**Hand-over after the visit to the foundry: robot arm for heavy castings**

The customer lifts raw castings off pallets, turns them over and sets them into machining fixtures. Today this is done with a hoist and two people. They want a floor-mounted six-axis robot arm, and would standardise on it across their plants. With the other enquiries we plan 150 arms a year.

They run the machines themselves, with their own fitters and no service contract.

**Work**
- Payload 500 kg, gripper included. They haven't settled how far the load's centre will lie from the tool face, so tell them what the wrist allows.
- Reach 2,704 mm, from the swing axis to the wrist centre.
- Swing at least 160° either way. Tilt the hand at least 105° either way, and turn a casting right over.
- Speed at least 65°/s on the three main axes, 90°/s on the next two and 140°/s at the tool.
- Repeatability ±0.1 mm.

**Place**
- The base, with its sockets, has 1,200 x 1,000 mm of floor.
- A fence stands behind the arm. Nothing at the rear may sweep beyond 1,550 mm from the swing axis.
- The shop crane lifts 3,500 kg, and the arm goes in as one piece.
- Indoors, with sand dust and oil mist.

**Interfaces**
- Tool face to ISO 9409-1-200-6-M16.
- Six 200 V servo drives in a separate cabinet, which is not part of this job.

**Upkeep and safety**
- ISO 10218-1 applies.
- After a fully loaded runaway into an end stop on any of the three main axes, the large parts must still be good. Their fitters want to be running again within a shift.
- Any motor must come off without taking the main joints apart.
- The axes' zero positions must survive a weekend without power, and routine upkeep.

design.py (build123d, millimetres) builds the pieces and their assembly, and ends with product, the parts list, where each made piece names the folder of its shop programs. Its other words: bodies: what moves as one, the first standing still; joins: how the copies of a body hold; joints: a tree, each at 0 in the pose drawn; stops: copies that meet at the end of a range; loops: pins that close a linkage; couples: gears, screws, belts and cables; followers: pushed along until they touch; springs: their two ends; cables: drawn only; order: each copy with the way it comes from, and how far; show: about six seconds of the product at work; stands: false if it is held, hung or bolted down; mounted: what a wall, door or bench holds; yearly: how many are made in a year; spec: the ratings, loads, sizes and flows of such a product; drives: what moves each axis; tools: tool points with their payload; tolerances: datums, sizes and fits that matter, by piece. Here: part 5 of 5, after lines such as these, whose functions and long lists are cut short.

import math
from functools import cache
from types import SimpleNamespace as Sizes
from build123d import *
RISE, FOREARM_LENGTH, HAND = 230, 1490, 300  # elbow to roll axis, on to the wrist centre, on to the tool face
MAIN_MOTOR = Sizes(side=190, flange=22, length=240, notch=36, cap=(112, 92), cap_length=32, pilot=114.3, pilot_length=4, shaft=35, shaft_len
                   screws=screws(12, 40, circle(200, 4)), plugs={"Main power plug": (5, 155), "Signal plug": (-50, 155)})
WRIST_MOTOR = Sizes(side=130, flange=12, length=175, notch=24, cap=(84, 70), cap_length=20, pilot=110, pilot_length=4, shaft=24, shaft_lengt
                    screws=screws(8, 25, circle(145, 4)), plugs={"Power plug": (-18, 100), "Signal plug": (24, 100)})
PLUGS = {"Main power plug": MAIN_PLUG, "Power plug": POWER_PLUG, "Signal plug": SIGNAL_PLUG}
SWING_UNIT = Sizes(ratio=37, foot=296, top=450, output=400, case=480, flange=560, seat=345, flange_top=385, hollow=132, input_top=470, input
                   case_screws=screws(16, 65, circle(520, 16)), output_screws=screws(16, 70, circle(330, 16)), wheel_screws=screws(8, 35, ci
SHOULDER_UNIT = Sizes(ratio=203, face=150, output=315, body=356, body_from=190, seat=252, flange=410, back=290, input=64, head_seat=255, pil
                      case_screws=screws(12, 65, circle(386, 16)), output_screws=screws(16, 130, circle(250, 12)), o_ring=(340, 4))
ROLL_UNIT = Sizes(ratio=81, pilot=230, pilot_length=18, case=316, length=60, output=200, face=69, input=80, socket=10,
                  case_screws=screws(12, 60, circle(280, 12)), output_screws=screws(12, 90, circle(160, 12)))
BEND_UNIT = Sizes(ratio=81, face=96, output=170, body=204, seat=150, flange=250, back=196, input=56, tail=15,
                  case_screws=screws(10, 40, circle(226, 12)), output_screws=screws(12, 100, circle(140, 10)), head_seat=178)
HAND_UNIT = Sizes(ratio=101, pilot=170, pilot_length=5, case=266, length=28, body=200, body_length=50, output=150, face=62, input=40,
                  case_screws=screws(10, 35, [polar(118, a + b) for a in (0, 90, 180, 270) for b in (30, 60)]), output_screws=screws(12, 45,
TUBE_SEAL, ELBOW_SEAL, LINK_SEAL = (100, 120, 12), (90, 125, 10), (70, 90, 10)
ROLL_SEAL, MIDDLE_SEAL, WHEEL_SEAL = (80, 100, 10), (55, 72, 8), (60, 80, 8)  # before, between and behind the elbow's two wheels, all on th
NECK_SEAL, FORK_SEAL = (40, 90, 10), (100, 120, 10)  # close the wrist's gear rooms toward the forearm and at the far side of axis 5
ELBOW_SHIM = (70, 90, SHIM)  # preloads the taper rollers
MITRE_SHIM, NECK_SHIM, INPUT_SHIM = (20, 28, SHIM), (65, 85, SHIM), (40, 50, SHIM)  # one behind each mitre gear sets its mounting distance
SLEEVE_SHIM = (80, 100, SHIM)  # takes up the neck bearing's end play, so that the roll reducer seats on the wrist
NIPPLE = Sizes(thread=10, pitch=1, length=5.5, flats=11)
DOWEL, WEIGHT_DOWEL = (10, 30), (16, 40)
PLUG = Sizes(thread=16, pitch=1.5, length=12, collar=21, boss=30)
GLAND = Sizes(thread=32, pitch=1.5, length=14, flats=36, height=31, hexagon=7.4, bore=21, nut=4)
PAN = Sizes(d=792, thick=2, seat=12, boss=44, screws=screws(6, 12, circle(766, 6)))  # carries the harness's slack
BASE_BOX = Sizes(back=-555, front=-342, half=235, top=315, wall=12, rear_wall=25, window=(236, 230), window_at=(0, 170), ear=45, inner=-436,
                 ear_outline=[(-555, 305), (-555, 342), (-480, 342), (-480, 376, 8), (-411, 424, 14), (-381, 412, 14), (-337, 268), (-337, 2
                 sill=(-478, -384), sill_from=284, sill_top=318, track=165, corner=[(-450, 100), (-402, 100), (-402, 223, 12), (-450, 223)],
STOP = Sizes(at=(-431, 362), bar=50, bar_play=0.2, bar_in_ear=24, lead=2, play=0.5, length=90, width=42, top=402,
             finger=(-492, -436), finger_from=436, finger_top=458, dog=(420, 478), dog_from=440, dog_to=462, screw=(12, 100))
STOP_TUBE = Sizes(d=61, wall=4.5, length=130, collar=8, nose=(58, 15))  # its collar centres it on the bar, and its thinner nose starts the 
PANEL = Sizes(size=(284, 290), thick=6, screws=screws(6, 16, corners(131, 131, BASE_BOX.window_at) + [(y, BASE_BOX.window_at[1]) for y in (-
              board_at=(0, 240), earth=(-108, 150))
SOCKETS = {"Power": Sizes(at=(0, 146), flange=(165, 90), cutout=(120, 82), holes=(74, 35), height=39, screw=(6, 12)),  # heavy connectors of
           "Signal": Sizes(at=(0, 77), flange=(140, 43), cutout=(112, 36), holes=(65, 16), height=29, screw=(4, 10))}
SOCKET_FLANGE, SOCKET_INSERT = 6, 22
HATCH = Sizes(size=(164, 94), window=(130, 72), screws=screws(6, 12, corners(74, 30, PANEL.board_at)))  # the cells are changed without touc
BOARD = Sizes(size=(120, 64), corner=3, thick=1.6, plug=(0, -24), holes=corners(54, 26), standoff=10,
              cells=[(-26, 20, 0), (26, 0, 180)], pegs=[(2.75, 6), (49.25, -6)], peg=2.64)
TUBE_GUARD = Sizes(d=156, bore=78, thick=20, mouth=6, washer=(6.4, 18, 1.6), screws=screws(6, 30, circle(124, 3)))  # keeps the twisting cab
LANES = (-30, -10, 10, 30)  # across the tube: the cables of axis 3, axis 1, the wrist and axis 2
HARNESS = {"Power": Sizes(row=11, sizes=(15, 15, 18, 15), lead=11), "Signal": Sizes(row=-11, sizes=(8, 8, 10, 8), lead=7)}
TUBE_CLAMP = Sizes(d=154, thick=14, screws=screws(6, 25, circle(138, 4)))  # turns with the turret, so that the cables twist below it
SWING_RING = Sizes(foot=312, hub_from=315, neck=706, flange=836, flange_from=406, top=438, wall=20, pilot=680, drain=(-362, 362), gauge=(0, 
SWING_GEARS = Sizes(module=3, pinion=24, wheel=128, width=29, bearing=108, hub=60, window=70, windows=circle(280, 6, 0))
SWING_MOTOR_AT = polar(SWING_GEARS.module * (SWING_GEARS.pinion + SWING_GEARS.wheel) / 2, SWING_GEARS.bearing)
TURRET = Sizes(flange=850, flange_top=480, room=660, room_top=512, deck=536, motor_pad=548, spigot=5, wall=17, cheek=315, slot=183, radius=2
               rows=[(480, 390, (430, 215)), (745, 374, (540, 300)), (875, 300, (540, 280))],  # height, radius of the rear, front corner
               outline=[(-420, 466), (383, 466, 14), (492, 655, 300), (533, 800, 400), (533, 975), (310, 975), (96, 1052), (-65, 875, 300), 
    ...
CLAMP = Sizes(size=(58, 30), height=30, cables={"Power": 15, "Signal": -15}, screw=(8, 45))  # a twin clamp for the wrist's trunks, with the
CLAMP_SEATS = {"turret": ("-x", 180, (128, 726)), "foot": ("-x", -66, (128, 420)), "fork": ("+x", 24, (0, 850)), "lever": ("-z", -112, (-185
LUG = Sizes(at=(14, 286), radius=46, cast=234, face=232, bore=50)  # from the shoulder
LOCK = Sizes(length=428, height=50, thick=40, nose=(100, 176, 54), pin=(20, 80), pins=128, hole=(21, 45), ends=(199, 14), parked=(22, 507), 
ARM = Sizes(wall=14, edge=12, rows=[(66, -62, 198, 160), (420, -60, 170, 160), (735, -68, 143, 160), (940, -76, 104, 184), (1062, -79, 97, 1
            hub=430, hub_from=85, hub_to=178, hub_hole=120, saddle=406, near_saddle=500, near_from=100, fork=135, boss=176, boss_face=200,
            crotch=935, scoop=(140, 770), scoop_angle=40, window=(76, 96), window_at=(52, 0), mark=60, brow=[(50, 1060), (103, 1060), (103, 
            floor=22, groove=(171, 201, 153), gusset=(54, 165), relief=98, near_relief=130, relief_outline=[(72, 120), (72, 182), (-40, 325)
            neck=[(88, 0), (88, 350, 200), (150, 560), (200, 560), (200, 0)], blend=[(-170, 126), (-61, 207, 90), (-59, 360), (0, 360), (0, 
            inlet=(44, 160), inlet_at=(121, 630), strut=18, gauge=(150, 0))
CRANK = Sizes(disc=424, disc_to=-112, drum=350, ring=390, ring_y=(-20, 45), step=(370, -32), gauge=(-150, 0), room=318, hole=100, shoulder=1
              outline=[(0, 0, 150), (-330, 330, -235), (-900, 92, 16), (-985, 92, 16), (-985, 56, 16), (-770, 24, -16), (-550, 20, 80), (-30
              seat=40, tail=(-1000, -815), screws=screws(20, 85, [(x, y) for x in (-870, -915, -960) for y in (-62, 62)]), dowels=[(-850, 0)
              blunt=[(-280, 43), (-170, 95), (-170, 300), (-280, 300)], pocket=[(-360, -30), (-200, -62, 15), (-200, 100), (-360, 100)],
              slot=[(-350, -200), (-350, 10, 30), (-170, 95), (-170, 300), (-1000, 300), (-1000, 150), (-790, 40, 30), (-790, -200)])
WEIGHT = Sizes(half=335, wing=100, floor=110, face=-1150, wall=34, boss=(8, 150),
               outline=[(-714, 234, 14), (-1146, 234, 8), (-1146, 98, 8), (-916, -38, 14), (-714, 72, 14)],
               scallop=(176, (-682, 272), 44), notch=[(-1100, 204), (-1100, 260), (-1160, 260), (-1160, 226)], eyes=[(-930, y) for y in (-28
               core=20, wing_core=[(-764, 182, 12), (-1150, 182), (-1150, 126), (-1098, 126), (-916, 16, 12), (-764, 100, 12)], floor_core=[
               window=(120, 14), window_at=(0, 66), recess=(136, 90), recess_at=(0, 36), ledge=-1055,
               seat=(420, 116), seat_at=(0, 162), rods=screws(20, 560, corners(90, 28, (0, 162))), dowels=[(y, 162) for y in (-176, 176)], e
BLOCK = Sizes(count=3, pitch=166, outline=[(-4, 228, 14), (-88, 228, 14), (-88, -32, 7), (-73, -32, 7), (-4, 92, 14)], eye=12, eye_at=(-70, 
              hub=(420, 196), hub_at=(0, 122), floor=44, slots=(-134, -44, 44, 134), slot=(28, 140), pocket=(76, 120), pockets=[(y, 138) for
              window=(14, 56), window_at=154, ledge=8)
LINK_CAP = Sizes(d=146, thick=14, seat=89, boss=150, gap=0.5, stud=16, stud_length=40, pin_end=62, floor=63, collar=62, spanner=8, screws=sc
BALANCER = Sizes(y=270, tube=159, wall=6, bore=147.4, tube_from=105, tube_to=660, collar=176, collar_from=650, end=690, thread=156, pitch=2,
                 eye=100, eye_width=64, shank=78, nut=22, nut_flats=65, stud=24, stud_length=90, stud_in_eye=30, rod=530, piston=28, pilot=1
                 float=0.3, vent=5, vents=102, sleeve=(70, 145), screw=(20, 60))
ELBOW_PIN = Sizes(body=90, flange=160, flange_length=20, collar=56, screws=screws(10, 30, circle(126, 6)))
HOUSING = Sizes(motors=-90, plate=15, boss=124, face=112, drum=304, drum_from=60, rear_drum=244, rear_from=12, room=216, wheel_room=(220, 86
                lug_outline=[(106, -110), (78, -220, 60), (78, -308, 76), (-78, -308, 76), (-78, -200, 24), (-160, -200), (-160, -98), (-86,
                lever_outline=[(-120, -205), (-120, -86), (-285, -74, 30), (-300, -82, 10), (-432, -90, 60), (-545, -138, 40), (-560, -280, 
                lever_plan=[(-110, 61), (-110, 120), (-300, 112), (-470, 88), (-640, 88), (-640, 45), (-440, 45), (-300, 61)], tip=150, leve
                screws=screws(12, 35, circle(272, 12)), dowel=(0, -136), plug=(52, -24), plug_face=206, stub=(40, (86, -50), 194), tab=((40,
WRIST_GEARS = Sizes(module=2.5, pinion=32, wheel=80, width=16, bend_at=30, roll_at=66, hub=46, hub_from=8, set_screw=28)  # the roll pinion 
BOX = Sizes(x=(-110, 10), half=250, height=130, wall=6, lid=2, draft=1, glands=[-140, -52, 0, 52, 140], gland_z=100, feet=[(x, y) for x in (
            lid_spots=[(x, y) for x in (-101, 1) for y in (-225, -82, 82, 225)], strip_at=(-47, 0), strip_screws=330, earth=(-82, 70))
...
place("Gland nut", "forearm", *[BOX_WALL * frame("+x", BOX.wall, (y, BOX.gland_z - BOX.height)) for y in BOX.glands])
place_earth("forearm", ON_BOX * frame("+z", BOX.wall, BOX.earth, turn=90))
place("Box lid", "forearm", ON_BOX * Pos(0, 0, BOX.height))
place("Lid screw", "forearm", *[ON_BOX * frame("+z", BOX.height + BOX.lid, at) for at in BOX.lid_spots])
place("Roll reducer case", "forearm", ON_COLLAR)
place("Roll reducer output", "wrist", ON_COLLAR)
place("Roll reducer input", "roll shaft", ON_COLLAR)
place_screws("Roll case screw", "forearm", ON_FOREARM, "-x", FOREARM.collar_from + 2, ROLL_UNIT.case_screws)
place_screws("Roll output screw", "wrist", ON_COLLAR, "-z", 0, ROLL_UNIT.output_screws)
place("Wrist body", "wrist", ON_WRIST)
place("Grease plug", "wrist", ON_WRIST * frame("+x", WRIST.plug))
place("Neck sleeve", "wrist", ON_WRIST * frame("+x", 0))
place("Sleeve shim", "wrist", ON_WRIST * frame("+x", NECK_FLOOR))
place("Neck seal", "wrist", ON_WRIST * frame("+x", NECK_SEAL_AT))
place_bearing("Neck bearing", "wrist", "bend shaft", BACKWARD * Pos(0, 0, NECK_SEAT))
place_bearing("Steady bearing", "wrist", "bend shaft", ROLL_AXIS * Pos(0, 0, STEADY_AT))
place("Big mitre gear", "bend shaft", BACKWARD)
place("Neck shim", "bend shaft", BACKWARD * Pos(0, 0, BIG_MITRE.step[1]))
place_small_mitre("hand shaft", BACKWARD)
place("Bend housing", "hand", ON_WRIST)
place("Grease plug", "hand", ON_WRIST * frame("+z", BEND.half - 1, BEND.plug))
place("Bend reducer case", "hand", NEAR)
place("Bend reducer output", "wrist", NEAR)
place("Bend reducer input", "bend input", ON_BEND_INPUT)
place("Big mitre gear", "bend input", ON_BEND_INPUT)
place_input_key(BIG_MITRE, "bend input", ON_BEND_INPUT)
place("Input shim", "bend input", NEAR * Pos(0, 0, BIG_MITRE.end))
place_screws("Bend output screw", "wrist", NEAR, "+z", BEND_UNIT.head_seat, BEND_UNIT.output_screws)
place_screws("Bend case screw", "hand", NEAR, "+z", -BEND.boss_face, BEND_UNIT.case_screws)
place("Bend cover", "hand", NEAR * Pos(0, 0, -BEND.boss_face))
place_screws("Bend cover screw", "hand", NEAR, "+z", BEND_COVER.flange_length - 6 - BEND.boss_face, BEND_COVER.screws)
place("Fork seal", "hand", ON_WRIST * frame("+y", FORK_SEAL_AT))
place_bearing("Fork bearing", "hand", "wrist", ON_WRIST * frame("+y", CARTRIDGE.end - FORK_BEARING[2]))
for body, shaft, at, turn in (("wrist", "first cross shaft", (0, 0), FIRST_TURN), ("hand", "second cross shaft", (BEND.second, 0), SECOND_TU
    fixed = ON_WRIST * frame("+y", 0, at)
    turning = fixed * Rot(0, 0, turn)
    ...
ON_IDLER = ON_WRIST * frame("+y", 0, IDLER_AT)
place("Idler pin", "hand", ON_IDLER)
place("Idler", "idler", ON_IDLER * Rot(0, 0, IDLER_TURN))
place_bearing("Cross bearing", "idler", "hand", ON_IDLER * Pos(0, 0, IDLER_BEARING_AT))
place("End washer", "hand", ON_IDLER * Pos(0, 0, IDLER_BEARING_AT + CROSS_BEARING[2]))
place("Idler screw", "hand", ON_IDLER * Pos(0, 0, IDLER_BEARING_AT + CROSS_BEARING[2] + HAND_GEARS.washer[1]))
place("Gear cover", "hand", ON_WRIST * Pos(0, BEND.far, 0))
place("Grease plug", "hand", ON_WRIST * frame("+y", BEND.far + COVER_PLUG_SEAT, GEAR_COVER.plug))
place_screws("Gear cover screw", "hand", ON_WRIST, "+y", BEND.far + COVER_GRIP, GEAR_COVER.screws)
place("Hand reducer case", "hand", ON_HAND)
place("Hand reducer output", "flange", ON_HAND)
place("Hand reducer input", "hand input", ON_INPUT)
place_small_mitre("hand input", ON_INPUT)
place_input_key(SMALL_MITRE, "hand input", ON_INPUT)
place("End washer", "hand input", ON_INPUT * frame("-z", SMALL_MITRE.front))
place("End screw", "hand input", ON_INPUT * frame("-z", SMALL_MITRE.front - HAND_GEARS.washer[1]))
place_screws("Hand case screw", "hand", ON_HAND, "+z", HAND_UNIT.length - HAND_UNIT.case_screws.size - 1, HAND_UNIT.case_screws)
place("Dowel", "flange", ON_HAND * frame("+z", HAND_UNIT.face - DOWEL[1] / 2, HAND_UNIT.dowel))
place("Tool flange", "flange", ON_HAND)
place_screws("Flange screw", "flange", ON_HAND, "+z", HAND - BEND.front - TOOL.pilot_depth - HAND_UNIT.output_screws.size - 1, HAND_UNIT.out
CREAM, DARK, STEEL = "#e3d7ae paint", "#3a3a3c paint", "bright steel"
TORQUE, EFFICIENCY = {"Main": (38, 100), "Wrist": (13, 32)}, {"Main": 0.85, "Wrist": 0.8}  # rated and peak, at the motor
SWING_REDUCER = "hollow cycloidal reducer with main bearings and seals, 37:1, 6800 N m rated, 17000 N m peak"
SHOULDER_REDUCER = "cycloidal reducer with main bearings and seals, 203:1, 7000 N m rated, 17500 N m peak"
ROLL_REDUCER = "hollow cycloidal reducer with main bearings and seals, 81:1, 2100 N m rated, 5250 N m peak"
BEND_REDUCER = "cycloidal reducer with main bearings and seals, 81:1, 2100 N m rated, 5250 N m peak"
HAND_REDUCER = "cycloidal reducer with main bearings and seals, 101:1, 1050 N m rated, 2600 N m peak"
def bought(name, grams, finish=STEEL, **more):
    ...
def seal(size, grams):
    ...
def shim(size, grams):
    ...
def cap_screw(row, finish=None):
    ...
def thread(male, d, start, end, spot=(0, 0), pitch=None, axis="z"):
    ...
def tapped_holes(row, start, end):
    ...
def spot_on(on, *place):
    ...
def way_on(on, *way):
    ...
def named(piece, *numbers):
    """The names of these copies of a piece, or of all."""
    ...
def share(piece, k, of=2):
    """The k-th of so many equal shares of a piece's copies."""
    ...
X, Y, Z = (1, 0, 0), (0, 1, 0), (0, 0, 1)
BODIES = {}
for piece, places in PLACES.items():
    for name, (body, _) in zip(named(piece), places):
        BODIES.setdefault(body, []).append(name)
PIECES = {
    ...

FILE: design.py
    "Swing reducer input": bought(SWING_REDUCER, 6000, STEEL, threads=tapped_holes(SWING_UNIT.wheel_screws, SWING_UNIT.input_top, SWING_UNIT.top)),
    "Shoulder reducer case": bought(SHOULDER_REDUCER, 26000, STEEL),
    "Shoulder reducer output": bought(SHOULDER_REDUCER, 60000, STEEL),
    "Shoulder reducer input": bought(SHOULDER_REDUCER, 3000, STEEL),
    "Roll reducer case": bought(ROLL_REDUCER, 17000, CREAM, threads=tapped_holes(ROLL_UNIT.case_screws, 0, ROLL_THREADS)),
    "Roll reducer output": bought(ROLL_REDUCER, 13000, STEEL),
    "Roll reducer input": bought(ROLL_REDUCER, 1500, STEEL),
    "Bend reducer case": bought(BEND_REDUCER, 9000, STEEL),
    "Bend reducer output": bought(BEND_REDUCER, 12000, STEEL),
    "Bend reducer input": bought(BEND_REDUCER, 1500, STEEL),
    "Hand reducer case": bought(HAND_REDUCER, 9000, DARK),
    "Hand reducer output": bought(HAND_REDUCER, 7000, STEEL, threads=tapped_holes(HAND_UNIT.output_screws, HAND_UNIT.face, HAND_UNIT.face - HAND_THREADS)),
    "Hand reducer input": bought(HAND_REDUCER, 600, STEEL, threads=[thread(False, 8, INPUT_TIP, INPUT_TIP + INPUT_THREAD)]),
    "Big mitre gear": bought("ground mitre gear, module 3, 30 teeth, finish-bored 40 x 44 deep with keyway, carburised", 1100),
    "Small mitre gear": bought("ground mitre gear, module 3, 20 teeth, bore 20 with keyway, carburised", 240),
    "Hub bearing outer ring": bought("thin section bearing 150 x 190 x 20, C3, sealed", 884),
    "Hub bearing inner ring": bought("thin section bearing 150 x 190 x 20, C3, sealed", 416),
    "Fork bearing outer ring": bought("thin section bearing 100 x 125 x 13, C4, sealed", 218),
    "Fork bearing inner ring": bought("thin section bearing 100 x 125 x 13, C4, sealed", 102),
    "Roll bearing outer ring": bought("deep groove ball bearing 6016 C3, 80 x 125 x 22", 585),
    "Roll bearing inner ring": bought("deep groove ball bearing 6016 C3, 80 x 125 x 22", 275),
    "Wheel bearing outer ring": bought("deep groove ball bearing 6012 C3, 60 x 95 x 18", 286),
    "Wheel bearing inner ring": bought("deep groove ball bearing 6012 C3, 60 x 95 x 18", 134),
    "Neck bearing outer ring": bought("deep groove ball bearing 6013 C3, 65 x 100 x 18", 299),
    "Neck bearing inner ring": bought("deep groove ball bearing 6013 C3, 65 x 100 x 18", 141),
    "Steady bearing outer ring": bought("deep groove ball bearing 6308-2RS C3, 40 x 90 x 23", 430),
    "Steady bearing inner ring": bought("deep groove ball bearing 6308-2RS C3, 40 x 90 x 23", 205),
    "Nose bearing outer ring": bought("deep groove ball bearing 6204 C3, 20 x 47 x 14", 75),
    "Nose bearing inner ring": bought("deep groove ball bearing 6204 C3, 20 x 47 x 14", 35),
    "Cross bearing outer ring": bought("deep groove ball bearing 6004 C3, 20 x 42 x 12", 48),
    "Cross bearing inner ring": bought("deep groove ball bearing 6004 C3, 20 x 42 x 12", 22),
    "Elbow bearing outer ring": bought("taper roller bearing 30214, 70 x 125 x 26.25", 420),
    "Elbow bearing inner ring": bought("taper roller bearing 30214, 70 x 125 x 26.25", 840),
    "Link bearing outer ring": bought("taper roller bearing 30210, 50 x 90 x 21.75", 180),
    "Link bearing inner ring": bought("taper roller bearing 30210, 50 x 90 x 21.75", 360),
    "Tube seal": seal(TUBE_SEAL, 80),
    "Elbow seal": seal(ELBOW_SEAL, 130),
    "Link seal": seal(LINK_SEAL, 55),
    "Roll seal": seal(ROLL_SEAL, 62),
    "Middle seal": seal(MIDDLE_SEAL, 28),
    "Wheel seal": seal(WHEEL_SEAL, 36),
    "Neck seal": seal(NECK_SEAL, 85),
    "Fork seal": seal(FORK_SEAL, 70),
    "Rod wiper": bought("metal-cased rod wiper 50 x 60 x 7/10, nbr", 25, "black rubber", material="rubber NBR"),
    "Needle bearing": bought("drawn cup needle bearing HK2020-2RS, 20 x 26 x 20, sealed and greased", 24),
    "Thrust bearing": bought("needle thrust bearing AXK 2035 between two AS washers, 20 x 35 x 4", 15),
    "Elbow shim": shim(ELBOW_SHIM, 20),
    "Mitre shim": shim(MITRE_SHIM, 2.4),
    "Neck shim": shim(NECK_SHIM, 18),
    "Input shim": shim(INPUT_SHIM, 5.5),
    "Sleeve shim": shim(SLEEVE_SHIM, 22),
    "Eye bush": bought("flanged composite bush 40 x 44 x 26, flange 53", 58),
    "Rod bush": bought("wrapped composite bush 50 x 55 x 30", 94),
    "Plate O-ring": {"bought": "ORING 340x4", "material": "rubber NBR"},
    "Grease plug": bought("screw plug DIN908 M16x1.5, steel, hexagon socket 8", 22, CREAM, threads=[thread(True, PLUG.thread, 0, -PLUG.length, pitch=PLUG.pitch)]),
    "Dipstick": bought("breather plug with dipstick M16x1.5, steel, cut to length", 55, "zinc steel", threads=[thread(True, PLUG.thread, 0, -PLUG.length, pitch=PLUG.pitch)]),
    "Grease nipple": bought("cone-head lubricating nipple, steel, thread M10x1", 6, "zinc steel", threads=[thread(True, NIPPLE.thread, 0, -NIPPLE.length, pitch=NIPPLE.pitch)]),
    "Dowel": {"bought": "ISO2338 {}x{}".format(*DOWEL)},
    "Weight dowel": {"bought": "ISO2338 {}x{}".format(*WEIGHT_DOWEL)},
    "Locking pin": bought("hardened dowel pin ISO8734 {} x {}".format(*LOCK.pin), 197),
    "Earth tag": bought("ring terminal M5 for 6 mm2, tinned copper", 2),
    "Earth washer": bought("serrated lock washer DIN6798 A M5", 0.3, "zinc steel"),
    "Cable clamp": bought("twin cable clamp DIN3015-3, for 18 and 10 mm", 40, "black plastic", material="PP"),
    "Key 10": bought("parallel key DIN6885 A 10 x 8 x 32, steel C45", 19),
    "Key 6": bought("parallel key DIN6885 A 6 x 6 x 20, steel C45", 5),
    "End washer": bought("thick hardened washer DIN6340 M8", 11),
    "Harness socket": bought("heavy modular connector, size 48B, keyed, in a bulkhead housing: 10 poles 1000 V 70 A, 9 poles 690 V 40 A, 12 poles 250 V 10 A and earth", 1050, "grey paint"),
    "Signal socket": bought("heavy rectangular connector, size 24B, keyed, in a bulkhead housing, 64 poles 250 V 10 A", 380, "grey paint"),
    "Standoff": bought("hexagon standoff M3 x 10, male and female", 2, "brass", threads=[thread(True, 3, 0, -PANEL.thick), thread(False, 3, BOARD.standoff, 3)]),
    "Gland": bought("brass cable gland M32 x 1.5, long thread, with an insert for its one or two cables, IP68", 135, "chrome", material="brass", threads=[thread(True, GLAND.thread, 0, -GLAND.length, pitch=GLAND.pitch)]),
    "Gland nut": bought("brass locknut M32 x 1.5 for a gland", 9, "chrome", material="brass", threads=[thread(False, GLAND.thread, 0, GLAND.nut, pitch=GLAND.pitch)]),
    "Power entry frame": bought("split cable entry frame, size 24B, with four clamping grommets for 15 and 18 mm", 130, "black plastic", material="PA6"),
    "Signal entry frame": bought("split cable entry frame, size 24B, with four clamping grommets for 8 and 10 mm", 130, "black plastic", material="PA6"),
    "Tube clamp": bought("split multi-cable grommet plate, round, drilled to order for eight cables of 8 to 18 mm", 240, "black plastic", material="PA6"),
    "Terminal strip": bought("terminal strip, 44 ways, 500 V 32 A", 240, "grey plastic", material="PA6"),
    "Set screw": {"bought": f"ISO4026 M8x{SET_SCREW}"},
    "Link stud": {"bought": f"ROD M{LINK_CAP.stud}x{LINK_CAP.stud_length}"},
    "Rod stud": {"bought": f"ROD M{BALANCER.stud}x{BALANCER.stud_length}"},
    "Tie rod": {"bought": f"ROD M{WEIGHT.rods.size}x{WEIGHT.rods.length}"},
    "Tie rod washer": {"bought": f"ISO7089 M{WEIGHT.rods.size}"},
    "Tie rod nut": {"bought": f"ISO7040 M{WEIGHT.rods.size}"},
    "Pin screw": {"bought": "ISO10642 M12x30", "finish": CREAM},
    "Swing output screw": cap_screw(SWING_UNIT.output_screws),

    "Swing case screw": cap_screw(SWING_UNIT.case_screws),
    "Swing wheel screw": cap_screw(SWING_UNIT.wheel_screws),
    "Ring screw": cap_screw(SWING_RING.screws),
    "Connector plate screw": cap_screw(PANEL.screws),
    "Hatch screw": cap_screw(HATCH.screws),
    "Clamp screw": {"bought": "ISO4762 M{}x{}".format(*CLAMP.screw)},
    "Tube clamp screw": cap_screw(TUBE_CLAMP.screws),
    "Main motor screw": cap_screw(MAIN_MOTOR.screws, "blackened steel"),
    "Wrist motor screw": cap_screw(WRIST_MOTOR.screws, "blackened steel"),
    "Shoulder output screw": cap_screw(SHOULDER_UNIT.output_screws),
    "Shoulder case screw": cap_screw(SHOULDER_UNIT.case_screws, CREAM),
    "Counterweight screw": cap_screw(CRANK.screws, CREAM),
    "Elbow pin screw": cap_screw(ELBOW_PIN.screws, CREAM),
    "Forearm screw": cap_screw(HOUSING.screws, CREAM),
    "Roll case screw": cap_screw(ROLL_UNIT.case_screws, CREAM),
    "Roll output screw": cap_screw(ROLL_UNIT.output_screws),
    "Bend output screw": cap_screw(BEND_UNIT.output_screws),
    "Bend case screw": cap_screw(BEND_UNIT.case_screws),
    "Bend cover screw": cap_screw(BEND_COVER.screws, CREAM),
    "Cartridge screw": cap_screw(CARTRIDGE.screws),
    "Gear cover screw": cap_screw(GEAR_COVER.screws, CREAM),
    "Hand case screw": cap_screw(HAND_UNIT.case_screws, "blackened steel"),
    "Flange screw": cap_screw(HAND_UNIT.output_screws, "blackened steel"),
    "Link pin screw": cap_screw(LINK_CAP.screws, CREAM),
    "Stop bar screw": cap_screw(BAR_SCREW, "blackened steel"),
    "Stop cup screw": {"bought": f"ISO4762 M{CUP_SCREW.size}x{CUP_SCREW.length} with thread lock"},
    "Locking bar screw": cap_screw(LOCK.screws),
    "Guard washer": bought("large washer ISO7093 M6", 3, "zinc steel"),
    "Guard screw": cap_screw(TUBE_GUARD.screws),
    "Pan screw": cap_screw(PAN.screws),
    "Entry frame screw": {"bought": "ISO4762 M5x25"},
    "Earth screw": {"bought": "ISO4762 M5x8"},
    "Power socket screw": {"bought": "ISO4762 M{}x{}".format(*SOCKETS["Power"].screw)},
    "Socket screw": {"bought": "ISO4762 M{}x{}".format(*SOCKETS["Signal"].screw)},
    "Board screw": {"bought": "ISO4762 M3x6"},
    "Piston screw": {"bought": "ISO4762 M{}x{}".format(*BALANCER.screw)},
    "Box screw": {"bought": "ISO4762 M6x16"},
    "Strip screw": {"bought": "ISO4762 M4x10"},
    "Lid screw": {"bought": "ISO4762 M5x12"},
    "End screw": {"bought": "ISO4762 M8x16"},
    "Idler screw": {"bought": "ISO4762 M8x35"},
}


# ---------------------------------------------------------------- what moves, and what drives it
def hinge(name, on, moves, at, axis, **more):
    return {"name": name, "type": "hinge", "on": on, "moves": moves, "at": spot_on(at, 0, 0, 0), "axis": way_on(at, *axis), **more}


def pinned(first, second, at):
    return {"between": [first, second], "at": spot_on(at, 0, 0, 0), "axis": list(Y)}


def geared(follows, drive, ratio, *between, **more):
    return {"follows": follows, "drive": drive, "ratio": ratio, "between": list(between), **more}


def reduced(follows, drive, unit, name, k=1, moving="output"):
    return geared(follows, drive, unit.ratio, f"{name} reducer input-{k}", f"{name} reducer {moving}-{k}", unit=True)


def drive(joint, size, k, ratio, speed, **more):
    rated, peak = (torque * ratio * EFFICIENCY[size] // 10 * 10 for torque in TORQUE[size])
    return {"joint": joint, "by": [f"{size} motor case-{k}", f"{size} motor rotor-{k}"], "rated": rated, "peak": peak, "speed": speed, "brake": True, **more}


STOP_TRAVEL = EAR_INSIDE - STOP_TUBE.length - STOP.length / 2
JOINTS = [
    hinge("swing", "base", "turret", FLOOR, Z, range=[-175, 175]),
    # The next two ranges are each axis's own. The linkage ties them together: the controller also keeps crank less shoulder between -54 and 61,
    # so the crank starts at 30.2 with the shoulder at 84.2, and at 0 with the shoulder at 54 or less; just past 61, and at -63, the link meets a cup on the lower arm
    hinge("shoulder", "turret", "lower arm", SHOULDER, Y, range=[-21, 84.2], after={"crank": 30.2}),
    hinge("crank", "turret", "crank", SHOULDER, Y, range=[0, 145], after={"shoulder": 84}),
    hinge("elbow", "lower arm", "forearm", ELBOW, Y),
    hinge("link", "crank", "link", LINK_FOOT, Y),
    hinge("roll", "forearm", "wrist", ON_WRIST, X, range=[-360, 360]),
    hinge("bend", "wrist", "hand", ON_WRIST, Y, range=[-120, 120]),
    hinge("flange", "hand", "flange", ON_WRIST, X, range=[-360, 360]),
    hinge("swing wheel", "turret", "swing wheel", FLOOR, Z),
    hinge("swing rotor", "turret", "swing rotor", Pos(*SWING_MOTOR_AT), Z),
    hinge("shoulder rotor", "turret", "lower arm rotor", SHOULDER, Y),
    hinge("crank rotor", "turret", "crank rotor", SHOULDER, Y),
    hinge("roll shaft", "forearm", "roll shaft", ON_FOREARM, X),
    hinge("roll rotor", "forearm", "roll rotor", REAR_MOTORS[2], Z),
    hinge("bend input", "wrist", "bend input", ON_WRIST, Y),
    hinge("bend shaft", "wrist", "bend shaft", ON_WRIST, X),
    hinge("bend rotor", "forearm", "bend rotor", REAR_MOTORS[0], Z),
    hinge("hand input", "hand", "hand input", ON_WRIST, X),
    hinge("second cross shaft", "hand", "second cross shaft", ON_WRIST * Pos(BEND.second, 0, 0), Y),
    hinge("idler", "hand", "idler", ON_IDLER, Z),
    hinge("first cross shaft", "wrist", "first cross shaft", ON_WRIST, Y),
    hinge("hand shaft", "wrist", "hand shaft", ON_WRIST, X),
    {**hinge("stop block", "base", "stop block", Pos(STOP.at[0], 0, STOP.at[1]), Y, range=[-STOP_TRAVEL, STOP_TRAVEL]), "type": "slide"},
]
STOPS = [{"joint": "stop block", "at": side * STOP_TRAVEL, "between": ["Stop block-1", tube]} for side, tube in zip((-1, 1), named("Stop tube"))]
FOLLOWERS = [{"joint": "stop block", "between": ["Stop block-1", "Turret-1"], "pushed": True}]
LOOPS = [pinned("link", "forearm", LINK_HEAD)]
SPRINGS = []
for k, ((side, way), name) in enumerate(zip(SIDES, ("near", "far")), 1):
    JOINTS += [hinge(f"{name} barrel", "lower arm", f"{name} barrel", ON_BARREL[way], Y), {**hinge(f"{name} rod", f"{name} barrel", f"{name} rod", ON_BARREL[way], Z), "type": "slide"}]
    LOOPS += [pinned(f"{name} rod", "turret", SHOULDER * Pos(LUG.at[0], side * BALANCER.y, LUG.at[1]))]
    SPRINGS += [{"copy": f"{coil} spring-{k}", "from": [f"{name} rod", spot_on(ON_BARREL[way], 0, 0, PISTON_AT)], "to": [f"{name} barrel", spot_on(ON_BARREL[way], 0, 0, BALANCER.tube_to)]} for coil in ("Outer", "Inner")]

SWING_STAGE, WRIST_STAGE = SWING_GEARS.wheel / SWING_GEARS.pinion, WRIST_GEARS.wheel / WRIST_GEARS.pinion
COUPLES = [
    reduced("swing wheel", "swing", SWING_UNIT, "Swing"),
    geared("swing rotor", "swing wheel", -SWING_STAGE, "Swing pinion-1", "Swing wheel-1"),
    reduced("crank rotor", "crank", SHOULDER_UNIT, "Shoulder", 1),
    reduced("shoulder rotor", "shoulder", SHOULDER_UNIT, "Shoulder", 2),
    reduced("roll shaft", "roll", ROLL_UNIT, "Roll"),
    geared("roll rotor", "roll shaft", -WRIST_STAGE, "Roll pinion-1", "Roll wheel-1"),
    reduced("bend input", "bend", BEND_UNIT, "Bend", moving="case"),
    geared("bend shaft", "bend input", -1, "Big mitre gear-1", "Big mitre gear-2"),
    geared("bend rotor", "bend shaft", -WRIST_STAGE, "Bend pinion-1", "Bend wheel-1"),  # it follows the roll as well
    reduced("hand input", "flange", HAND_UNIT, "Hand"),
    geared("second cross shaft", "hand input", -1, "Small mitre gear-3", "Small mitre gear-4"),
    geared("idler", "second cross shaft", -1, "Idler-1", "Hand gear-2"),
    geared("first cross shaft", "idler", -1, "Hand gear-1", "Idler-1"),  # it follows the bend as well
    geared("hand shaft", "first cross shaft", 1, "Small mitre gear-1", "Small mitre gear-2"),  # its motor stands on the forearm, and follows the roll as well
]
DRIVES = [
    drive("swing", "Main", 1, SWING_UNIT.ratio * SWING_STAGE, 75),
    drive("shoulder", "Main", 3, SHOULDER_UNIT.ratio, 75),  # the balancers take about 6,500 of the 10,400 N m that full reach asks
    drive("crank", "Main", 2, SHOULDER_UNIT.ratio, 75),  # within the linkage's limits the counterweight leaves 5,900 N m at most with 500 kg, and 4,200 the other way without
    drive("roll", "Wrist", 3, ROLL_UNIT.ratio * WRIST_STAGE, 100),
    drive("bend", "Wrist", 1, BEND_UNIT.ratio * WRIST_STAGE, 100, **{"with": "roll"}),
    drive("flange", "Wrist", 2, HAND_UNIT.ratio, 160, **{"with": "roll"}),  # its motor turns with the bend as well
]


# ---------------------------------------------------------------- press fits and welds
def joined(how, piece, *others):
    """Joins each copy of a piece to the copy that stands at its number in the list; a single one takes them all."""
    return [[name, other, how] for name, other in zip(named(piece), others * len(PLACES[piece]))]


def twice(names):
    return [name for name in names for _ in range(2)]


def running(bearing, shafts, seats=()):
    """A ball bearing is pressed on its shaft; its outer ring is glued in its seat, or floats there."""
    return joined("press", f"{bearing} bearing inner ring", *shafts) + joined("glue", f"{bearing} bearing outer ring", *seats)


JOINS = [  # seals, bought bushes and dowels are sold oversize, and drawn at their nominal size
    *joined("press", "Link bearing outer ring", "Link-1"),
    *joined("press", "Elbow bearing outer ring", "Elbow housing-1"),
    *joined("glue", "Elbow bearing inner ring", *named("Elbow pin")),
    *running("Hub", ["Crank-1"]),
    *running("Steady", ["Bend shaft-1"]),
    *running("Nose", ["Bend pinion-1", "Roll pinion-1"]),
    *running("Roll", ["Roll wheel-1"], ["Forearm-1"]),
    *running("Wheel", ["Bend wheel-1"], ["Elbow housing-1"]),
    *running("Neck", ["Big mitre gear-1"], ["Wrist body-1"]),
    *running("Fork", ["Cartridge-1"], ["Bend housing-1"]),
    *[[f"Cross bearing {ring} ring-{k}", f"{seat}-{(k + 1) // 2}", how] for k in range(1, 5) for ring, seat, how in (("inner", "Cross shaft", "press"), ("outer", "Cartridge", "glue"))],
    ["Cross bearing outer ring-5", "Idler-1", "press"],  # here the outer ring turns; the end washer clamps the inner one
    *joined("press", "Needle bearing", "Rear bend shaft-1", "Splice sleeve-1", *twice(["Bend shaft-1"])),
    *[["Splice sleeve-1", tube, "press"] for tube in ("Rear bend shaft-1", "Bend shaft-1")],
    *joined("press", "Spring guide", *twice(named("Rod"))),
    *joined("glue", "Stop tube", "Stop bar-1"),
    *joined("press", "Cable tube", "Base-1"),
    *joined("press", "Tube seal", "Turret-1"),
    *joined("press", "Link seal", "Link-1"),
    *joined("press", "Elbow seal", "Elbow housing-1"),
    *joined("press", "Roll seal", "Forearm-1"),
    *joined("press", "Middle seal", "Roll wheel-1"),
    *joined("press", "Wheel seal", "Elbow housing-1"),
    *joined("press", "Neck seal", "Neck sleeve-1"),
    *joined("press", "Fork seal", "Bend housing-1"),
    *joined("press", "Dowel", "Swing ring-1", "Elbow housing-1", "Hand reducer output-1"),
    *joined("press", "Weight dowel", *twice(["Counterweight-1", "Counterweight-1", *named("Weight block", 1, 2)])),
    *joined("press", "Lug pin", "Turret-1"),
    *joined("press", "Eye bush", *twice(["Balancer head-1", "Rod eye-1", "Balancer head-2", "Rod eye-2"])),
    *joined("press", "Rod bush", *named("Barrel cap")),
    *joined("press", "Rod wiper", *named("Barrel cap")),
    *joined("press", "Locking pin", "Locking bar-1"),
    *joined("press", "Guide ring", *named("Piston")),
    *joined("press", "Big mitre gear", "Bend shaft-1", "Bend reducer input-1"),
    *[[gear, shaft, "press"] for gear, shaft in zip(named("Small mitre gear", 1, 2, 3), ["Hand shaft-1", *named("Cross shaft")])],
    *joined("press", "Hand gear", *named("Cross shaft")),
    *joined("glue", "Roll reducer input", "Roll shaft-1"),
    *joined("weld", "Balancer head", *named("Barrel")),
    *joined("weld", "Barrel collar", *named("Barrel")),
]


# ---------------------------------------------------------------- order of assembly
def put(names, way=None, travel=0):
    """One step: copies, or all copies of a piece, that come from this way."""
    names = names if isinstance(names, list) else named(names) if names in PLACES else [names]
    return {"put": names, **({"from": list(way), "travel": travel} if way else {})}


def fit(name, way, travel):
    """A copy that comes along an axis of its own."""
    piece, k = name.rsplit("-", 1)
    return put([name], way_on(PLACES[piece][int(k) - 1][1], *way), travel)


def drive_in(names):
    """Screws, plugs and keys come along their own z."""
    names = names if isinstance(names, list) else named(names) if names in PLACES else [names]
    return {**fit(names[0], Z, REACH.get(names[0].rsplit("-", 1)[0], 70)), "put": names}


def from_the_sides(piece, way):
    """Screws round a tube are brought in from both sides, then driven."""
    halves = {side: [name for name, (_, at) in zip(named(piece), PLACES[piece]) if at.position.Y * side > 0] for side in (-1, 1)}
    return [{"put": names, "path": [[round(80 * v, 3) for v in way], [0, 400 * side, 0]]} for side, names in halves.items()]


def group(name, *steps):
    return {"group": name, "steps": list(steps)}


def motor(size, k):
    return [f"{size} motor {part}-{k}" for part in ("case", "rotor", "brake", "encoder")]


def reducer(name, k=1):
    return [f"{name} reducer {part}-{k}" for part in ("case", "output", "input")]


def bearing(name, k=1):
    return [f"{name} bearing {ring} ring-{k}" for ring in ("outer", "inner")]


def against(way):
    return [-v for v in way]


def power_plug(k):
    """Of the six motors, the first three are the main ones."""
    return f"Main power plug-{k}" if k <= 3 else f"Power plug-{k - 3}"


def plugs(k):
    return drive_in([power_plug(k), f"Signal plug-{k}"])


def clamp(k):
    return [drive_in(f"Cable clamp-{k}"), drive_in(f"Clamp screw-{k}")]


def cups(*numbers):
    return [drive_in(f"Stop {piece}-{k}") for k in numbers for piece in ("cup", "cup screw")]


def earth(k):
    return [drive_in(f"Earth {piece}-{k}") for piece in ("tag", "washer", "screw")]


REACH = {"Tie rod": 545, "Clamp screw": 50, "Shoulder output screw": 170, "Roll output screw": 130, "Bend output screw": 120, "Counterweight screw": 110, "Swing output screw": 90, "Piston screw": 90,
         "Stop bar screw": 110, "Dipstick": 80, "Stop cup": 20, "Key 10": 12, "Key 6": 10, "Set screw": 30, "Main power plug": 18, "Power plug": 18, "Cable clamp": 20, "Eye bush": 30, "Weight dowel": 25, "Grease nipple": 10, "Grease plug": 16, "Gland": 18, "Gland nut": 12}
AHEAD, ABOVE = way_on(ON_FOREARM, *X), way_on(ON_FOREARM, *Z)
BEHIND, DOWN = against(AHEAD), against(Z)
OUTWARD = {1: against(Y), 2: Y}


def foot():
    return [
        group("turret", put("Swing ring"), put(reducer("Swing"), Z, 140), drive_in("Swing case screw"), put("Swing wheel", Z, 40), drive_in("Swing wheel screw"), put("Dowel-1", Z, 20),
              put("Turret", Z, 90), drive_in("Ring screw")),
        group("foot", put("Base"), put("Cable tube", Z, 45), put("@turret", Z, 270), drive_in("Swing output screw"),
              put("Tube guard", DOWN, 260), drive_in("Guard washer"), drive_in("Guard screw"), put("Floor pan", DOWN, 20), drive_in("Pan screw")),
        put("@foot"), put("Tube seal", Z, 20), drive_in("Tube clamp"), drive_in("Tube clamp screw"), drive_in("Dipstick"), drive_in("Grease plug-1"),
        *cups(1, 2, 3, 4), *clamp(1),
        group("swing drive", put(motor("Main", 1)), put("Swing pinion", DOWN, 80), drive_in("Set screw-1")),
        put("@swing drive", Z, 460), drive_in(share("Main motor screw", 1, 3)),
        {"put": [power_plug(1), "Signal plug-1"], "path": [[20, 0, 0], [0, -220, 0], [0, 0, 700]]},
        {"put": ["Signal entry frame-1"], "path": [[-50, 0, 0], [0, 0, 60], [-90, 0, 0]]}, put("Power entry frame", against(X), 140), drive_in("Entry frame screw"),
        group("connector plate", put("Connector plate"), put(["Harness socket-1", "Signal socket-1"], against(X), 30), drive_in("Power socket screw"), drive_in("Socket screw"), *earth(1)),
        put("@connector plate", against(X), 40), drive_in("Connector plate screw"),
        group("battery", put("Battery hatch"), drive_in("Standoff"), drive_in("Battery board"), drive_in("Board screw")),
        put("@battery", against(X), 40), drive_in("Hatch screw"),
    ]


def shoulder(k):
    return [put(reducer("Shoulder", k), OUTWARD[k], 200), drive_in(share("Shoulder output screw", k)), drive_in(f"Plate O-ring-{k}"), drive_in(f"Motor plate-{k}"),
            drive_in(share("Shoulder case screw", k)), drive_in(named("Grease plug", 2 * k, 2 * k + 1)), put(motor("Main", k + 1), OUTWARD[k], 100), drive_in(share("Main motor screw", k + 1, 3)), plugs(k + 1)]


def link_eye(k):
    near, far = ([put(bearing("Link", n), OUTWARD[side], 40), put(f"Link seal-{n}", OUTWARD[side], 15)] for side, n in ((1, 2 * k - 1), (2, 2 * k)))
    return [*near, put(f"Link spacer-{k}", Y, 60), *far]


def link_pivot(k):
    return [put(f"Link pin-{k}", Y, 170), drive_in(share("Link pin screw", k)), *[drive_in(f"Link {piece}-{k}") for piece in ("stud", "cap")]]


def cartridge(k):
    return [group(f"cartridge {k}", put(f"Cartridge-{k}"), put(bearing("Cross", 2 * k - 1), against(Y), 20), put(bearing("Cross", 2 * k), Y, 20), put(f"Cross shaft-{k}", Y, 110),
                  put(f"Mitre shim-{k + 1}", against(Y), 35), drive_in(named("Key 6", 2 * k + 1, 2 * k + 2)), put(f"Small mitre gear-{k + 1}", against(Y), 35)),
            put(f"@cartridge {k}", Y, 115), drive_in(share("Cartridge screw", k))]

def wrist():
    return [
        group("hand shaft", put("Hand shaft"), drive_in("Key 6-2"), put("Small mitre gear-1", AHEAD, 35), put("Mitre shim-1", BEHIND, 1500), put("Thrust bearing-2", BEHIND, 1500)),
        group("splice", put("Splice sleeve"), put("Needle bearing-2", BEHIND, 90)),
        group("inner shafts", put("Bend shaft"), put("@splice", BEHIND, 60), put("Rear bend shaft", BEHIND, 60),
              put("Needle bearing-1", BEHIND, 160), put("Needle bearing-3", AHEAD, 160), put("Needle bearing-4", AHEAD, 25), drive_in("Key 10-4"), put("Big mitre gear-1", AHEAD, 55),
              put("Neck shim", BEHIND, 1500), put(bearing("Neck"), BEHIND, 1500), put("@hand shaft", AHEAD, 1520), put("Thrust bearing-1", BEHIND, 40), drive_in("Key 6-1"), put("Coupling", BEHIND, 40), drive_in("Set screw-4")),
        group("roll shaft", put("Roll shaft"), drive_in(named("Key 10", 1, 2))),
        group("bend unit", put(reducer("Bend")), put("Input shim", Y, 50), drive_in("Key 10-5"), put("Big mitre gear-2", Y, 70)),
        group("hand unit", put(reducer("Hand")), put("Mitre shim-4", BEHIND, 35), drive_in("Key 6-7"), put("Small mitre gear-4", BEHIND, 35), drive_in("End washer-4"), drive_in("End screw-3")),
        group("idler", put("Idler"), put(bearing("Cross", 5), against(Y), 20)),
        group("neck sleeve", put("Neck sleeve"), put("Neck seal", BEHIND, 45)),
        group("wrist", put("Wrist body"), drive_in("Grease plug-8"), put("@inner shafts", BEHIND, 290), put("@neck sleeve", BEHIND, 1550), put(bearing("Steady"), BEHIND, 1300), put("Sleeve shim", BEHIND, 1300),
              put(reducer("Roll"), BEHIND, 1350), drive_in("Roll output screw"),
              put("@roll shaft", BEHIND, 1250), drive_in("Key 10-3"), put("Bend housing", AHEAD, 280), drive_in("Grease plug-9"), put("@bend unit", against(Y), 150), drive_in("Bend output screw"),
              *cartridge(1), put("Fork seal", Y, 45), put(bearing("Fork"), Y, 45), drive_in("Bend case screw"),  # the fork bearing centres the housing before it is screwed down
              drive_in("Bend cover"), drive_in("Bend cover screw"), *cartridge(2), drive_in("Hand gear"), drive_in("Idler pin"),
              put("@idler", Y, 30), drive_in(named("End washer", 1, 2, 3)), drive_in(named("End screw", 1, 2)), drive_in("Idler screw"), put("Gear cover", Y, 50), drive_in("Gear cover screw"), drive_in("Grease plug-10"),
              put("@hand unit", AHEAD, 60), drive_in("Hand case screw"), drive_in("Dowel-3"), drive_in("Tool flange"), drive_in("Flange screw")),
    ]


def upper_arm():  # the wheels stay in the arm, and the wrist slides into them before the motors go on
    return [
        group("roll wheel", put("Roll wheel"), put(bearing("Roll"), AHEAD, 45), put("Middle seal", BEHIND, 15)),
        group("bend wheel", put("Bend wheel"), put(bearing("Wheel"), BEHIND, 35)),
        group("forearm", put("Forearm"), put("Roll seal", BEHIND, 50), put("@roll wheel", BEHIND, 50)),
        *[group(f"{name.lower()} drive", put(motor("Wrist", 2 * k - 1)), put(f"{name} pinion", AHEAD, 60), drive_in(f"Set screw-{k + 1}"), put(bearing("Nose", k), AHEAD, 20))
          for k, name in enumerate(("Bend", "Roll"), 1)],
        group("junction box", put("Junction box"), drive_in("Gland"), drive_in("Gland nut"), drive_in("Terminal strip"), drive_in("Strip screw"), *earth(2)),
        group("upper arm", put("Elbow housing"), put("Wheel seal", AHEAD, 130), put("@bend wheel", AHEAD, 140), put("Dowel-2", AHEAD, 20),
              *[step for k in (1, 2) for step in (drive_in(f"Grease nipple-{k + 2}"), put(bearing("Elbow", k), OUTWARD[k], 50), put(f"Elbow seal-{k}", OUTWARD[k], 20), drive_in(f"Grease plug-{k + 5}"))],
              *clamp(4), put("@forearm", AHEAD, 60), *from_the_sides("Forearm screw", AHEAD), put("@wrist", AHEAD, 1230), *from_the_sides("Roll case screw", BEHIND),
              put(motor("Wrist", 2), BEHIND, 60), put("@bend drive", BEHIND, 200), put("@roll drive", BEHIND, 200),
              drive_in("Wrist motor screw"), put("@junction box", ABOVE, 150), drive_in("Box screw"), plugs(4), plugs(5), plugs(6), drive_in("Box lid"), drive_in("Lid screw")),
    ]


def balancer(k):  # the springs are 225 longer when free: the cap is run in under a press, and a jack draws the rod out to meet its pin
    along = way_on(ON_BARREL["-y"], *Z)
    return [
        group(f"piston {k}", put(f"Piston-{k}"), put(f"Guide ring-{k}", along, 35), put(f"Rod-{k}", along, 15), drive_in(f"Piston screw-{k}"),
              *[put(name, along, 540) for name in share("Spring guide", k)]),
        group(f"cap {k}", put(f"Barrel cap-{k}"), put(f"Rod bush-{k}", along, 45), put(f"Rod wiper-{k}", along, 20)),
        group(f"eye {k}", put(f"Rod eye-{k}"), *[drive_in(name) for name in share("Eye bush", 2 * k, 4)]),
        group(f"balancer {k}", put(f"Balancer head-{k}"), put(f"Barrel-{k}", along, 15), put(f"Barrel collar-{k}", along, 15), *[drive_in(name) for name in share("Eye bush", 2 * k - 1, 4)],
              put(f"@piston {k}", along, 540), put(f"Inner spring-{k}", along, 545), put(f"Outer spring-{k}", along, 545), put(f"@cap {k}", along, 120),
              put(f"Rod stud-{k}", along, 50), put(f"Rod nut-{k}", along, 60), put(f"@eye {k}", along, 40)),
        drive_in(f"Lug pin-{k}"), put(f"@balancer {k}", OUTWARD[k], 90), drive_in(share("Pin washer", k)), drive_in(share("Pin screw", k)),
    ]


ORDER = [
    *foot(),
    group("link", put("Link"), *link_eye(1), *link_eye(2), drive_in("Grease nipple-1"), drive_in("Grease nipple-2")),
    group("crank", put("Crank"), put(bearing("Hub"), Y, 30)),
    group("arms", put("Lower arm"), *cups(5, 6), *clamp(2), *clamp(3), put("@crank", against(Y), 330), put("@link", ABOVE, 200), *link_pivot(1)),
    put("@arms", Z, 800), *shoulder(1), *shoulder(2),
    *wrist(), *upper_arm(), put("@upper arm", ABOVE, 250),
    *[step for k in (1, 2) for step in (group(f"elbow pin {k}", put(f"Elbow pin-{k}"), put(f"Elbow shim-{k}", against(OUTWARD[k]), 30)),
                                        put(f"@elbow pin {k}", OUTWARD[k], 125), drive_in(share("Elbow pin screw", k)))], *link_pivot(2),
    group("counterweight", put("Counterweight"), drive_in(named("Weight dowel", 1, 2))),
    {"put": ["@counterweight"], "path": [[round(-25 * v, 3) for v in ABOVE], [round(300 * v, 3) for v in BEHIND]]}, drive_in("Counterweight screw"),
    put("Stop block", against(X), 180), put("Stop tube", against(X), 160), put("Stop bar", Y, 470), drive_in("Stop bar screw"), drive_in("Tie rod"),
    *[step for k, block in enumerate(named("Weight block"), 2) for step in (drive_in(share("Weight dowel", k, BLOCK.count + 1)), put(block, BEHIND, 540))],  # each slides on over the rods
    drive_in("Tie rod washer"), drive_in("Tie rod nut"),
    *balancer(1), *balancer(2),
    group("locking bar", put("Locking bar"), put("Locking pin", against(Y), 90)), put("@locking bar", against(Y), 60), drive_in("Locking bar screw"),
]


# ---------------------------------------------------------------- harness
def cable(d, corners, finish="black rubber"):
    """A cable through corners (body, frame, x, y, z), each rounded with a little over three diameters."""
    bodies, points = [c[0] for c in corners], [(c[1] * Pos(*c[2:])).position for c in corners]
    ways = [(b - a).normalized() for a, b in zip(points, points[1:])]
    through = [(bodies[0], points[0], ways[0])]
    for body, at, before, after in zip(bodies[1:], points[1:], ways, ways[1:]):
        back = 3.3 * d * math.tan(math.radians(before.get_angle(after)) / 2)
        through += [(body, at - before * back, before), (body, at + after * back, after)] if back > 1 else [(body, at, after)]
    through += [(bodies[-1], points[-1], ways[-1])]
    return {"d": d, "finish": finish, "through": [[body, [round(v, 1) for v in at], [round(v, 3) for v in way]] for body, at, way in through]}


def plug_end(kind, k, lead):
    """The last two corners of a cable, which runs straight into the back of a motor's plug."""
    piece, number = (power_plug(k) if kind == "Power" else f"Signal plug-{k}").rsplit("-", 1)
    body, at = PLACES[piece][int(number) - 1]
    return [(body, at, 0, 0, PLUGS[piece].length + lead), (body, at, 0, 0, PLUGS[piece].length)]


def riser(kind, lane, top):
    """From a socket in the base through its entry frame, in a slack loop round the drum and up the hollow of axis 1: 1.7 m take the twist, 110 degrees a metre."""
    x, y, height = HARNESS[kind].row, LANES[lane], SOCKETS[kind].at[1]
    reach, out = DRUM_LOOP
    loop = [(SOCKET_BACK, -y), (-reach - y, -y), (-reach - y, -out - y), (reach + y, -out - y), (reach + y, y), (100, y), (0.75 * x, 0.85 * y)]
    return [*[("base", FLOOR, *at, height) for at in loop], ("turret", FLOOR, *loop[-1], 420), ("turret", FLOOR, x, y, 520), ("turret", FLOOR, x, y, top)]


def clamped(kind, name):
    """Where a trunk lies in one of its clamps."""
    body, at = PLACES["Cable clamp"][list(CLAMP_SEATS).index(name)]
    return body, at, CLAMP.cables[kind], 0, CLAMP.height / 2


def trunk(kind, top, gland):
    """To the junction box: a free loop behind the arm's hub for the shoulder, and one between the elbow's lugs, each clamped at both ends."""
    across, height = CLAMP.cables[kind], HOUSING.pad + BOX.gland_z
    rise, behind, window, lever = (level + sign(way) * CLAMP.height / 2 for way, level, _ in CLAMP_SEATS.values())
    y, (inside, inlet) = CLAMP_SEATS["foot"][2][0] + across, ARM.inlet_at
    return [*riser(kind, 2, top), ("turret", FLOOR, rise, y, top), clamped(kind, "turret"), ("turret", FLOOR, rise, y, SHOULDER_LOOP.start),
            *[("lower arm", ON_ARM, x, y, z) for x, z in (*SHOULDER_LOOP.corners, (behind, SHOULDER_LOOP.end))], clamped(kind, "foot"),
            *[("lower arm", ON_ARM, *at) for at in ((behind, y, inlet - 130), (behind, inside + 0.6 * across, inlet - 50), (-10, inside + 0.6 * across, inlet + 25 + across), (window, across, 765 + across))], clamped(kind, "fork"),
            ("lower arm", ON_ARM, window, across, ELBOW_LOOP.start), ("forearm", ON_FOREARM, ELBOW_LOOP.end, across, lever), clamped(kind, "lever"),
            *[("forearm", ON_FOREARM, *at) for at in ((-350, across, lever), (-350, gland, height))]]


def harness(kind, shift):
    """shift keeps each signal cable beside its power cable."""
    sizes, top, level, height = HARNESS[kind].sizes, 630 + 1.5 * shift, TURRET.hood[0][1] + shift, HOUSING.pad + BOX.gland_z
    cables = [cable(sizes[1], [*riser(kind, 1, top), ("turret", FLOOR, 225 + 2 * shift, LANES[1], top), *plug_end(kind, 1, 134 + 3 * shift)])]
    for k, side, lane in ((2, -1, 0), (3, 1, 3)):
        x, y = 106 - 0.9 * shift, 170 + 2 * shift
        way_out = [(x, y, top), (x, y, level), (x, 348, level), (225, 348, level)]
        cables += [cable(sizes[lane], [*riser(kind, lane, top), *[("turret", FLOOR, x, side * y, z) for x, y, z in way_out], *plug_end(kind, k, 70)])]
    gland = BOX.glands[3 if shift < 0 else 1]
    strip = lambda y: [("forearm", ON_FOREARM, BOX.strip_at[0], y, height), ("forearm", ON_FOREARM, BOX.strip_at[0], y, HOUSING.pad + BOX.wall + 32)]
    cables += [cable(sizes[2], [*trunk(kind, top + 5, gland), *strip(gland)])]
    for k, (y, _) in enumerate(WRIST_MOTORS, 4):
        way_out = [*strip(y + shift / 2)[::-1], ("forearm", ON_FOREARM, BOX.x[0] - GLAND.height - 5, y + shift / 2, height)]
        cables += [cable(HARNESS[kind].lead, [*way_out, *plug_end(kind, k, 54 if kind == "Power" else 62)])]
    return cables


DRUM_LOOP = (280, 185)  # how far the slack lies along and across the floor pan
SHOULDER_LOOP = Sizes(start=790, corners=[(-255, 0), (-430, 110), (-430, 295)], end=295)  # 940 between its clamps, which asks a radius of 77 at the least
ELBOW_LOOP = Sizes(start=1080, end=-60)  # 460 between its clamps, which asks a radius of 62 at the least
SOCKET_BACK = BASE_BOX.back - PANEL.thick + SOCKET_INSERT
BOARD_FACE = BASE_BOX.back - PANEL.thick + BOARD.standoff + BOARD.thick
# The controller stands in its own cabinet and feeds two sockets in the base. It holds the fuses, and its two-channel stop circuit,
# which the guard's door also opens, cuts the drives and the brakes' supply.
# Each lead is threaded from its motor's end with its crimp contacts bare, and these then clip into the socket's modules.
# Power socket: 3 x 200 V from six servo drives, 26 A rated and 70 A peak for each main motor (70 A poles, 75 A plug, 4 x 6 mm2 each, cable of 15),
#   12 A and 30 A for each wrist motor (40 A poles, 45 A plug; trunk of 18 to the junction box, then 4 x 2.5 mm2, cable of 11); protective earth to the studs on the plate and in the box, and to each motor.
#   24 V 6 A from six brake outputs, a pair in each motor cable: 1.2 A for a main brake, 0.8 A for a wrist brake.
# Signal socket: 5 V 1.2 A and a serial pair for each of six absolute encoders, and a pair for each motor's thermal switch (cables of 8; trunk of 10, then cables of 7).
#   3.6 V 0.2 mA from two lithium cells on the battery board, behind diodes and 220 ohms, keeps the encoders' turn counts while the cabinet is off.
CABLES = [
    *harness("Power", -10),
    *harness("Signal", 10),
    cable(4, [("base", FLOOR, *p) for p in ((BOARD_FACE, 0, 216), (BOARD_FACE + 70, 0, 216), (BOARD_FACE + 70, 47, 190), (BOARD_FACE + 70, 47, 77), (SOCKET_BACK, 47, 77))], "red plastic"),
    cable(5, [("base", FLOOR, *p) for p in ((BASE_BOX.back + 3, PANEL.earth[0] + 22, PANEL.earth[1]), (BASE_BOX.back + 3, PANEL.earth[0] + 40, PANEL.earth[1]),
                                            (SOCKET_BACK + 45, -66, PANEL.earth[1]), (SOCKET_BACK + 45, -48, 118), (SOCKET_BACK, -48, 118))], "green plastic"),
    cable(4, [("forearm", ON_BOX, x, BOX.earth[1] + y, BOX.wall + z) for x, y, z in ((BOX.earth[0], 22, 3), (BOX.earth[0], 45, 3), (BOX.earth[0], 45, 52), (BOX.strip_at[0], 45, 52), (BOX.strip_at[0], 45, 32))], "green plastic"),
]

product = {
    "name": "Six-axis robot arm",
    "yearly": 150,
    "pieces": PIECES,
    "bodies": BODIES,
    "joins": JOINS,
    "joints": JOINTS,
    "stops": STOPS,
    "followers": FOLLOWERS,
    "loops": LOOPS,
    "couples": COUPLES,
    "springs": SPRINGS,
    "drives": DRIVES,
    "tools": [{"on": "Tool flange-1", "at": spot_on(ON_WRIST, HAND, 0, 0), "payload_kg": 500}],
    "cables": CABLES,
    "tolerances": {  # the flange's rim centres tools, and the splice's press fits carry the torque of axis 5
        "Tool flange": {"features": [{"at": [0, -TOOL.d / 2, HAND - BEND.front - 5], "size": "h8"}]},
        "Splice sleeve": {"features": [{"at": [0, (SPLICE.spigot + SPLICE.press) / 2, side * (SPLICE.collar + SPLICE.length) / 2], "size": "h6"} for side in (-1, 1)]},
        **{tube: {"features": [{"at": [0, SPLICE.spigot / 2, SPLICE.at + side * (SPLICE.collar + SPLICE.length) / 2], "size": "H6"}]} for side, tube in ((-1, "Rear bend shaft"), (1, "Bend shaft"))},
    },
    "order": ORDER,
    "show": [
        {"move": {"swing": -50, "shoulder": 55, "crank": 60, "bend": 60}, "seconds": 1.3},
        {"move": {"shoulder": 72, "crank": 75, "bend": 45}, "seconds": 0.6},
        {"move": {"shoulder": 40, "crank": 35, "bend": 85}, "seconds": 0.9},
        {"move": {"swing": 45, "flange": 180, "roll": 90}, "seconds": 2},
        {"move": {"swing": 0, "shoulder": 0, "crank": 0, "roll": 0, "bend": 0, "flange": 0}, "seconds": 1.7},
    ],
    "stands": False,
    "mounted": ["Base-1"],
    "spec": {"grams": 2_900_000, "volts": 200, "mates": [["Tool flange-1", f"PCD {TOOL.circle}"]]},
}
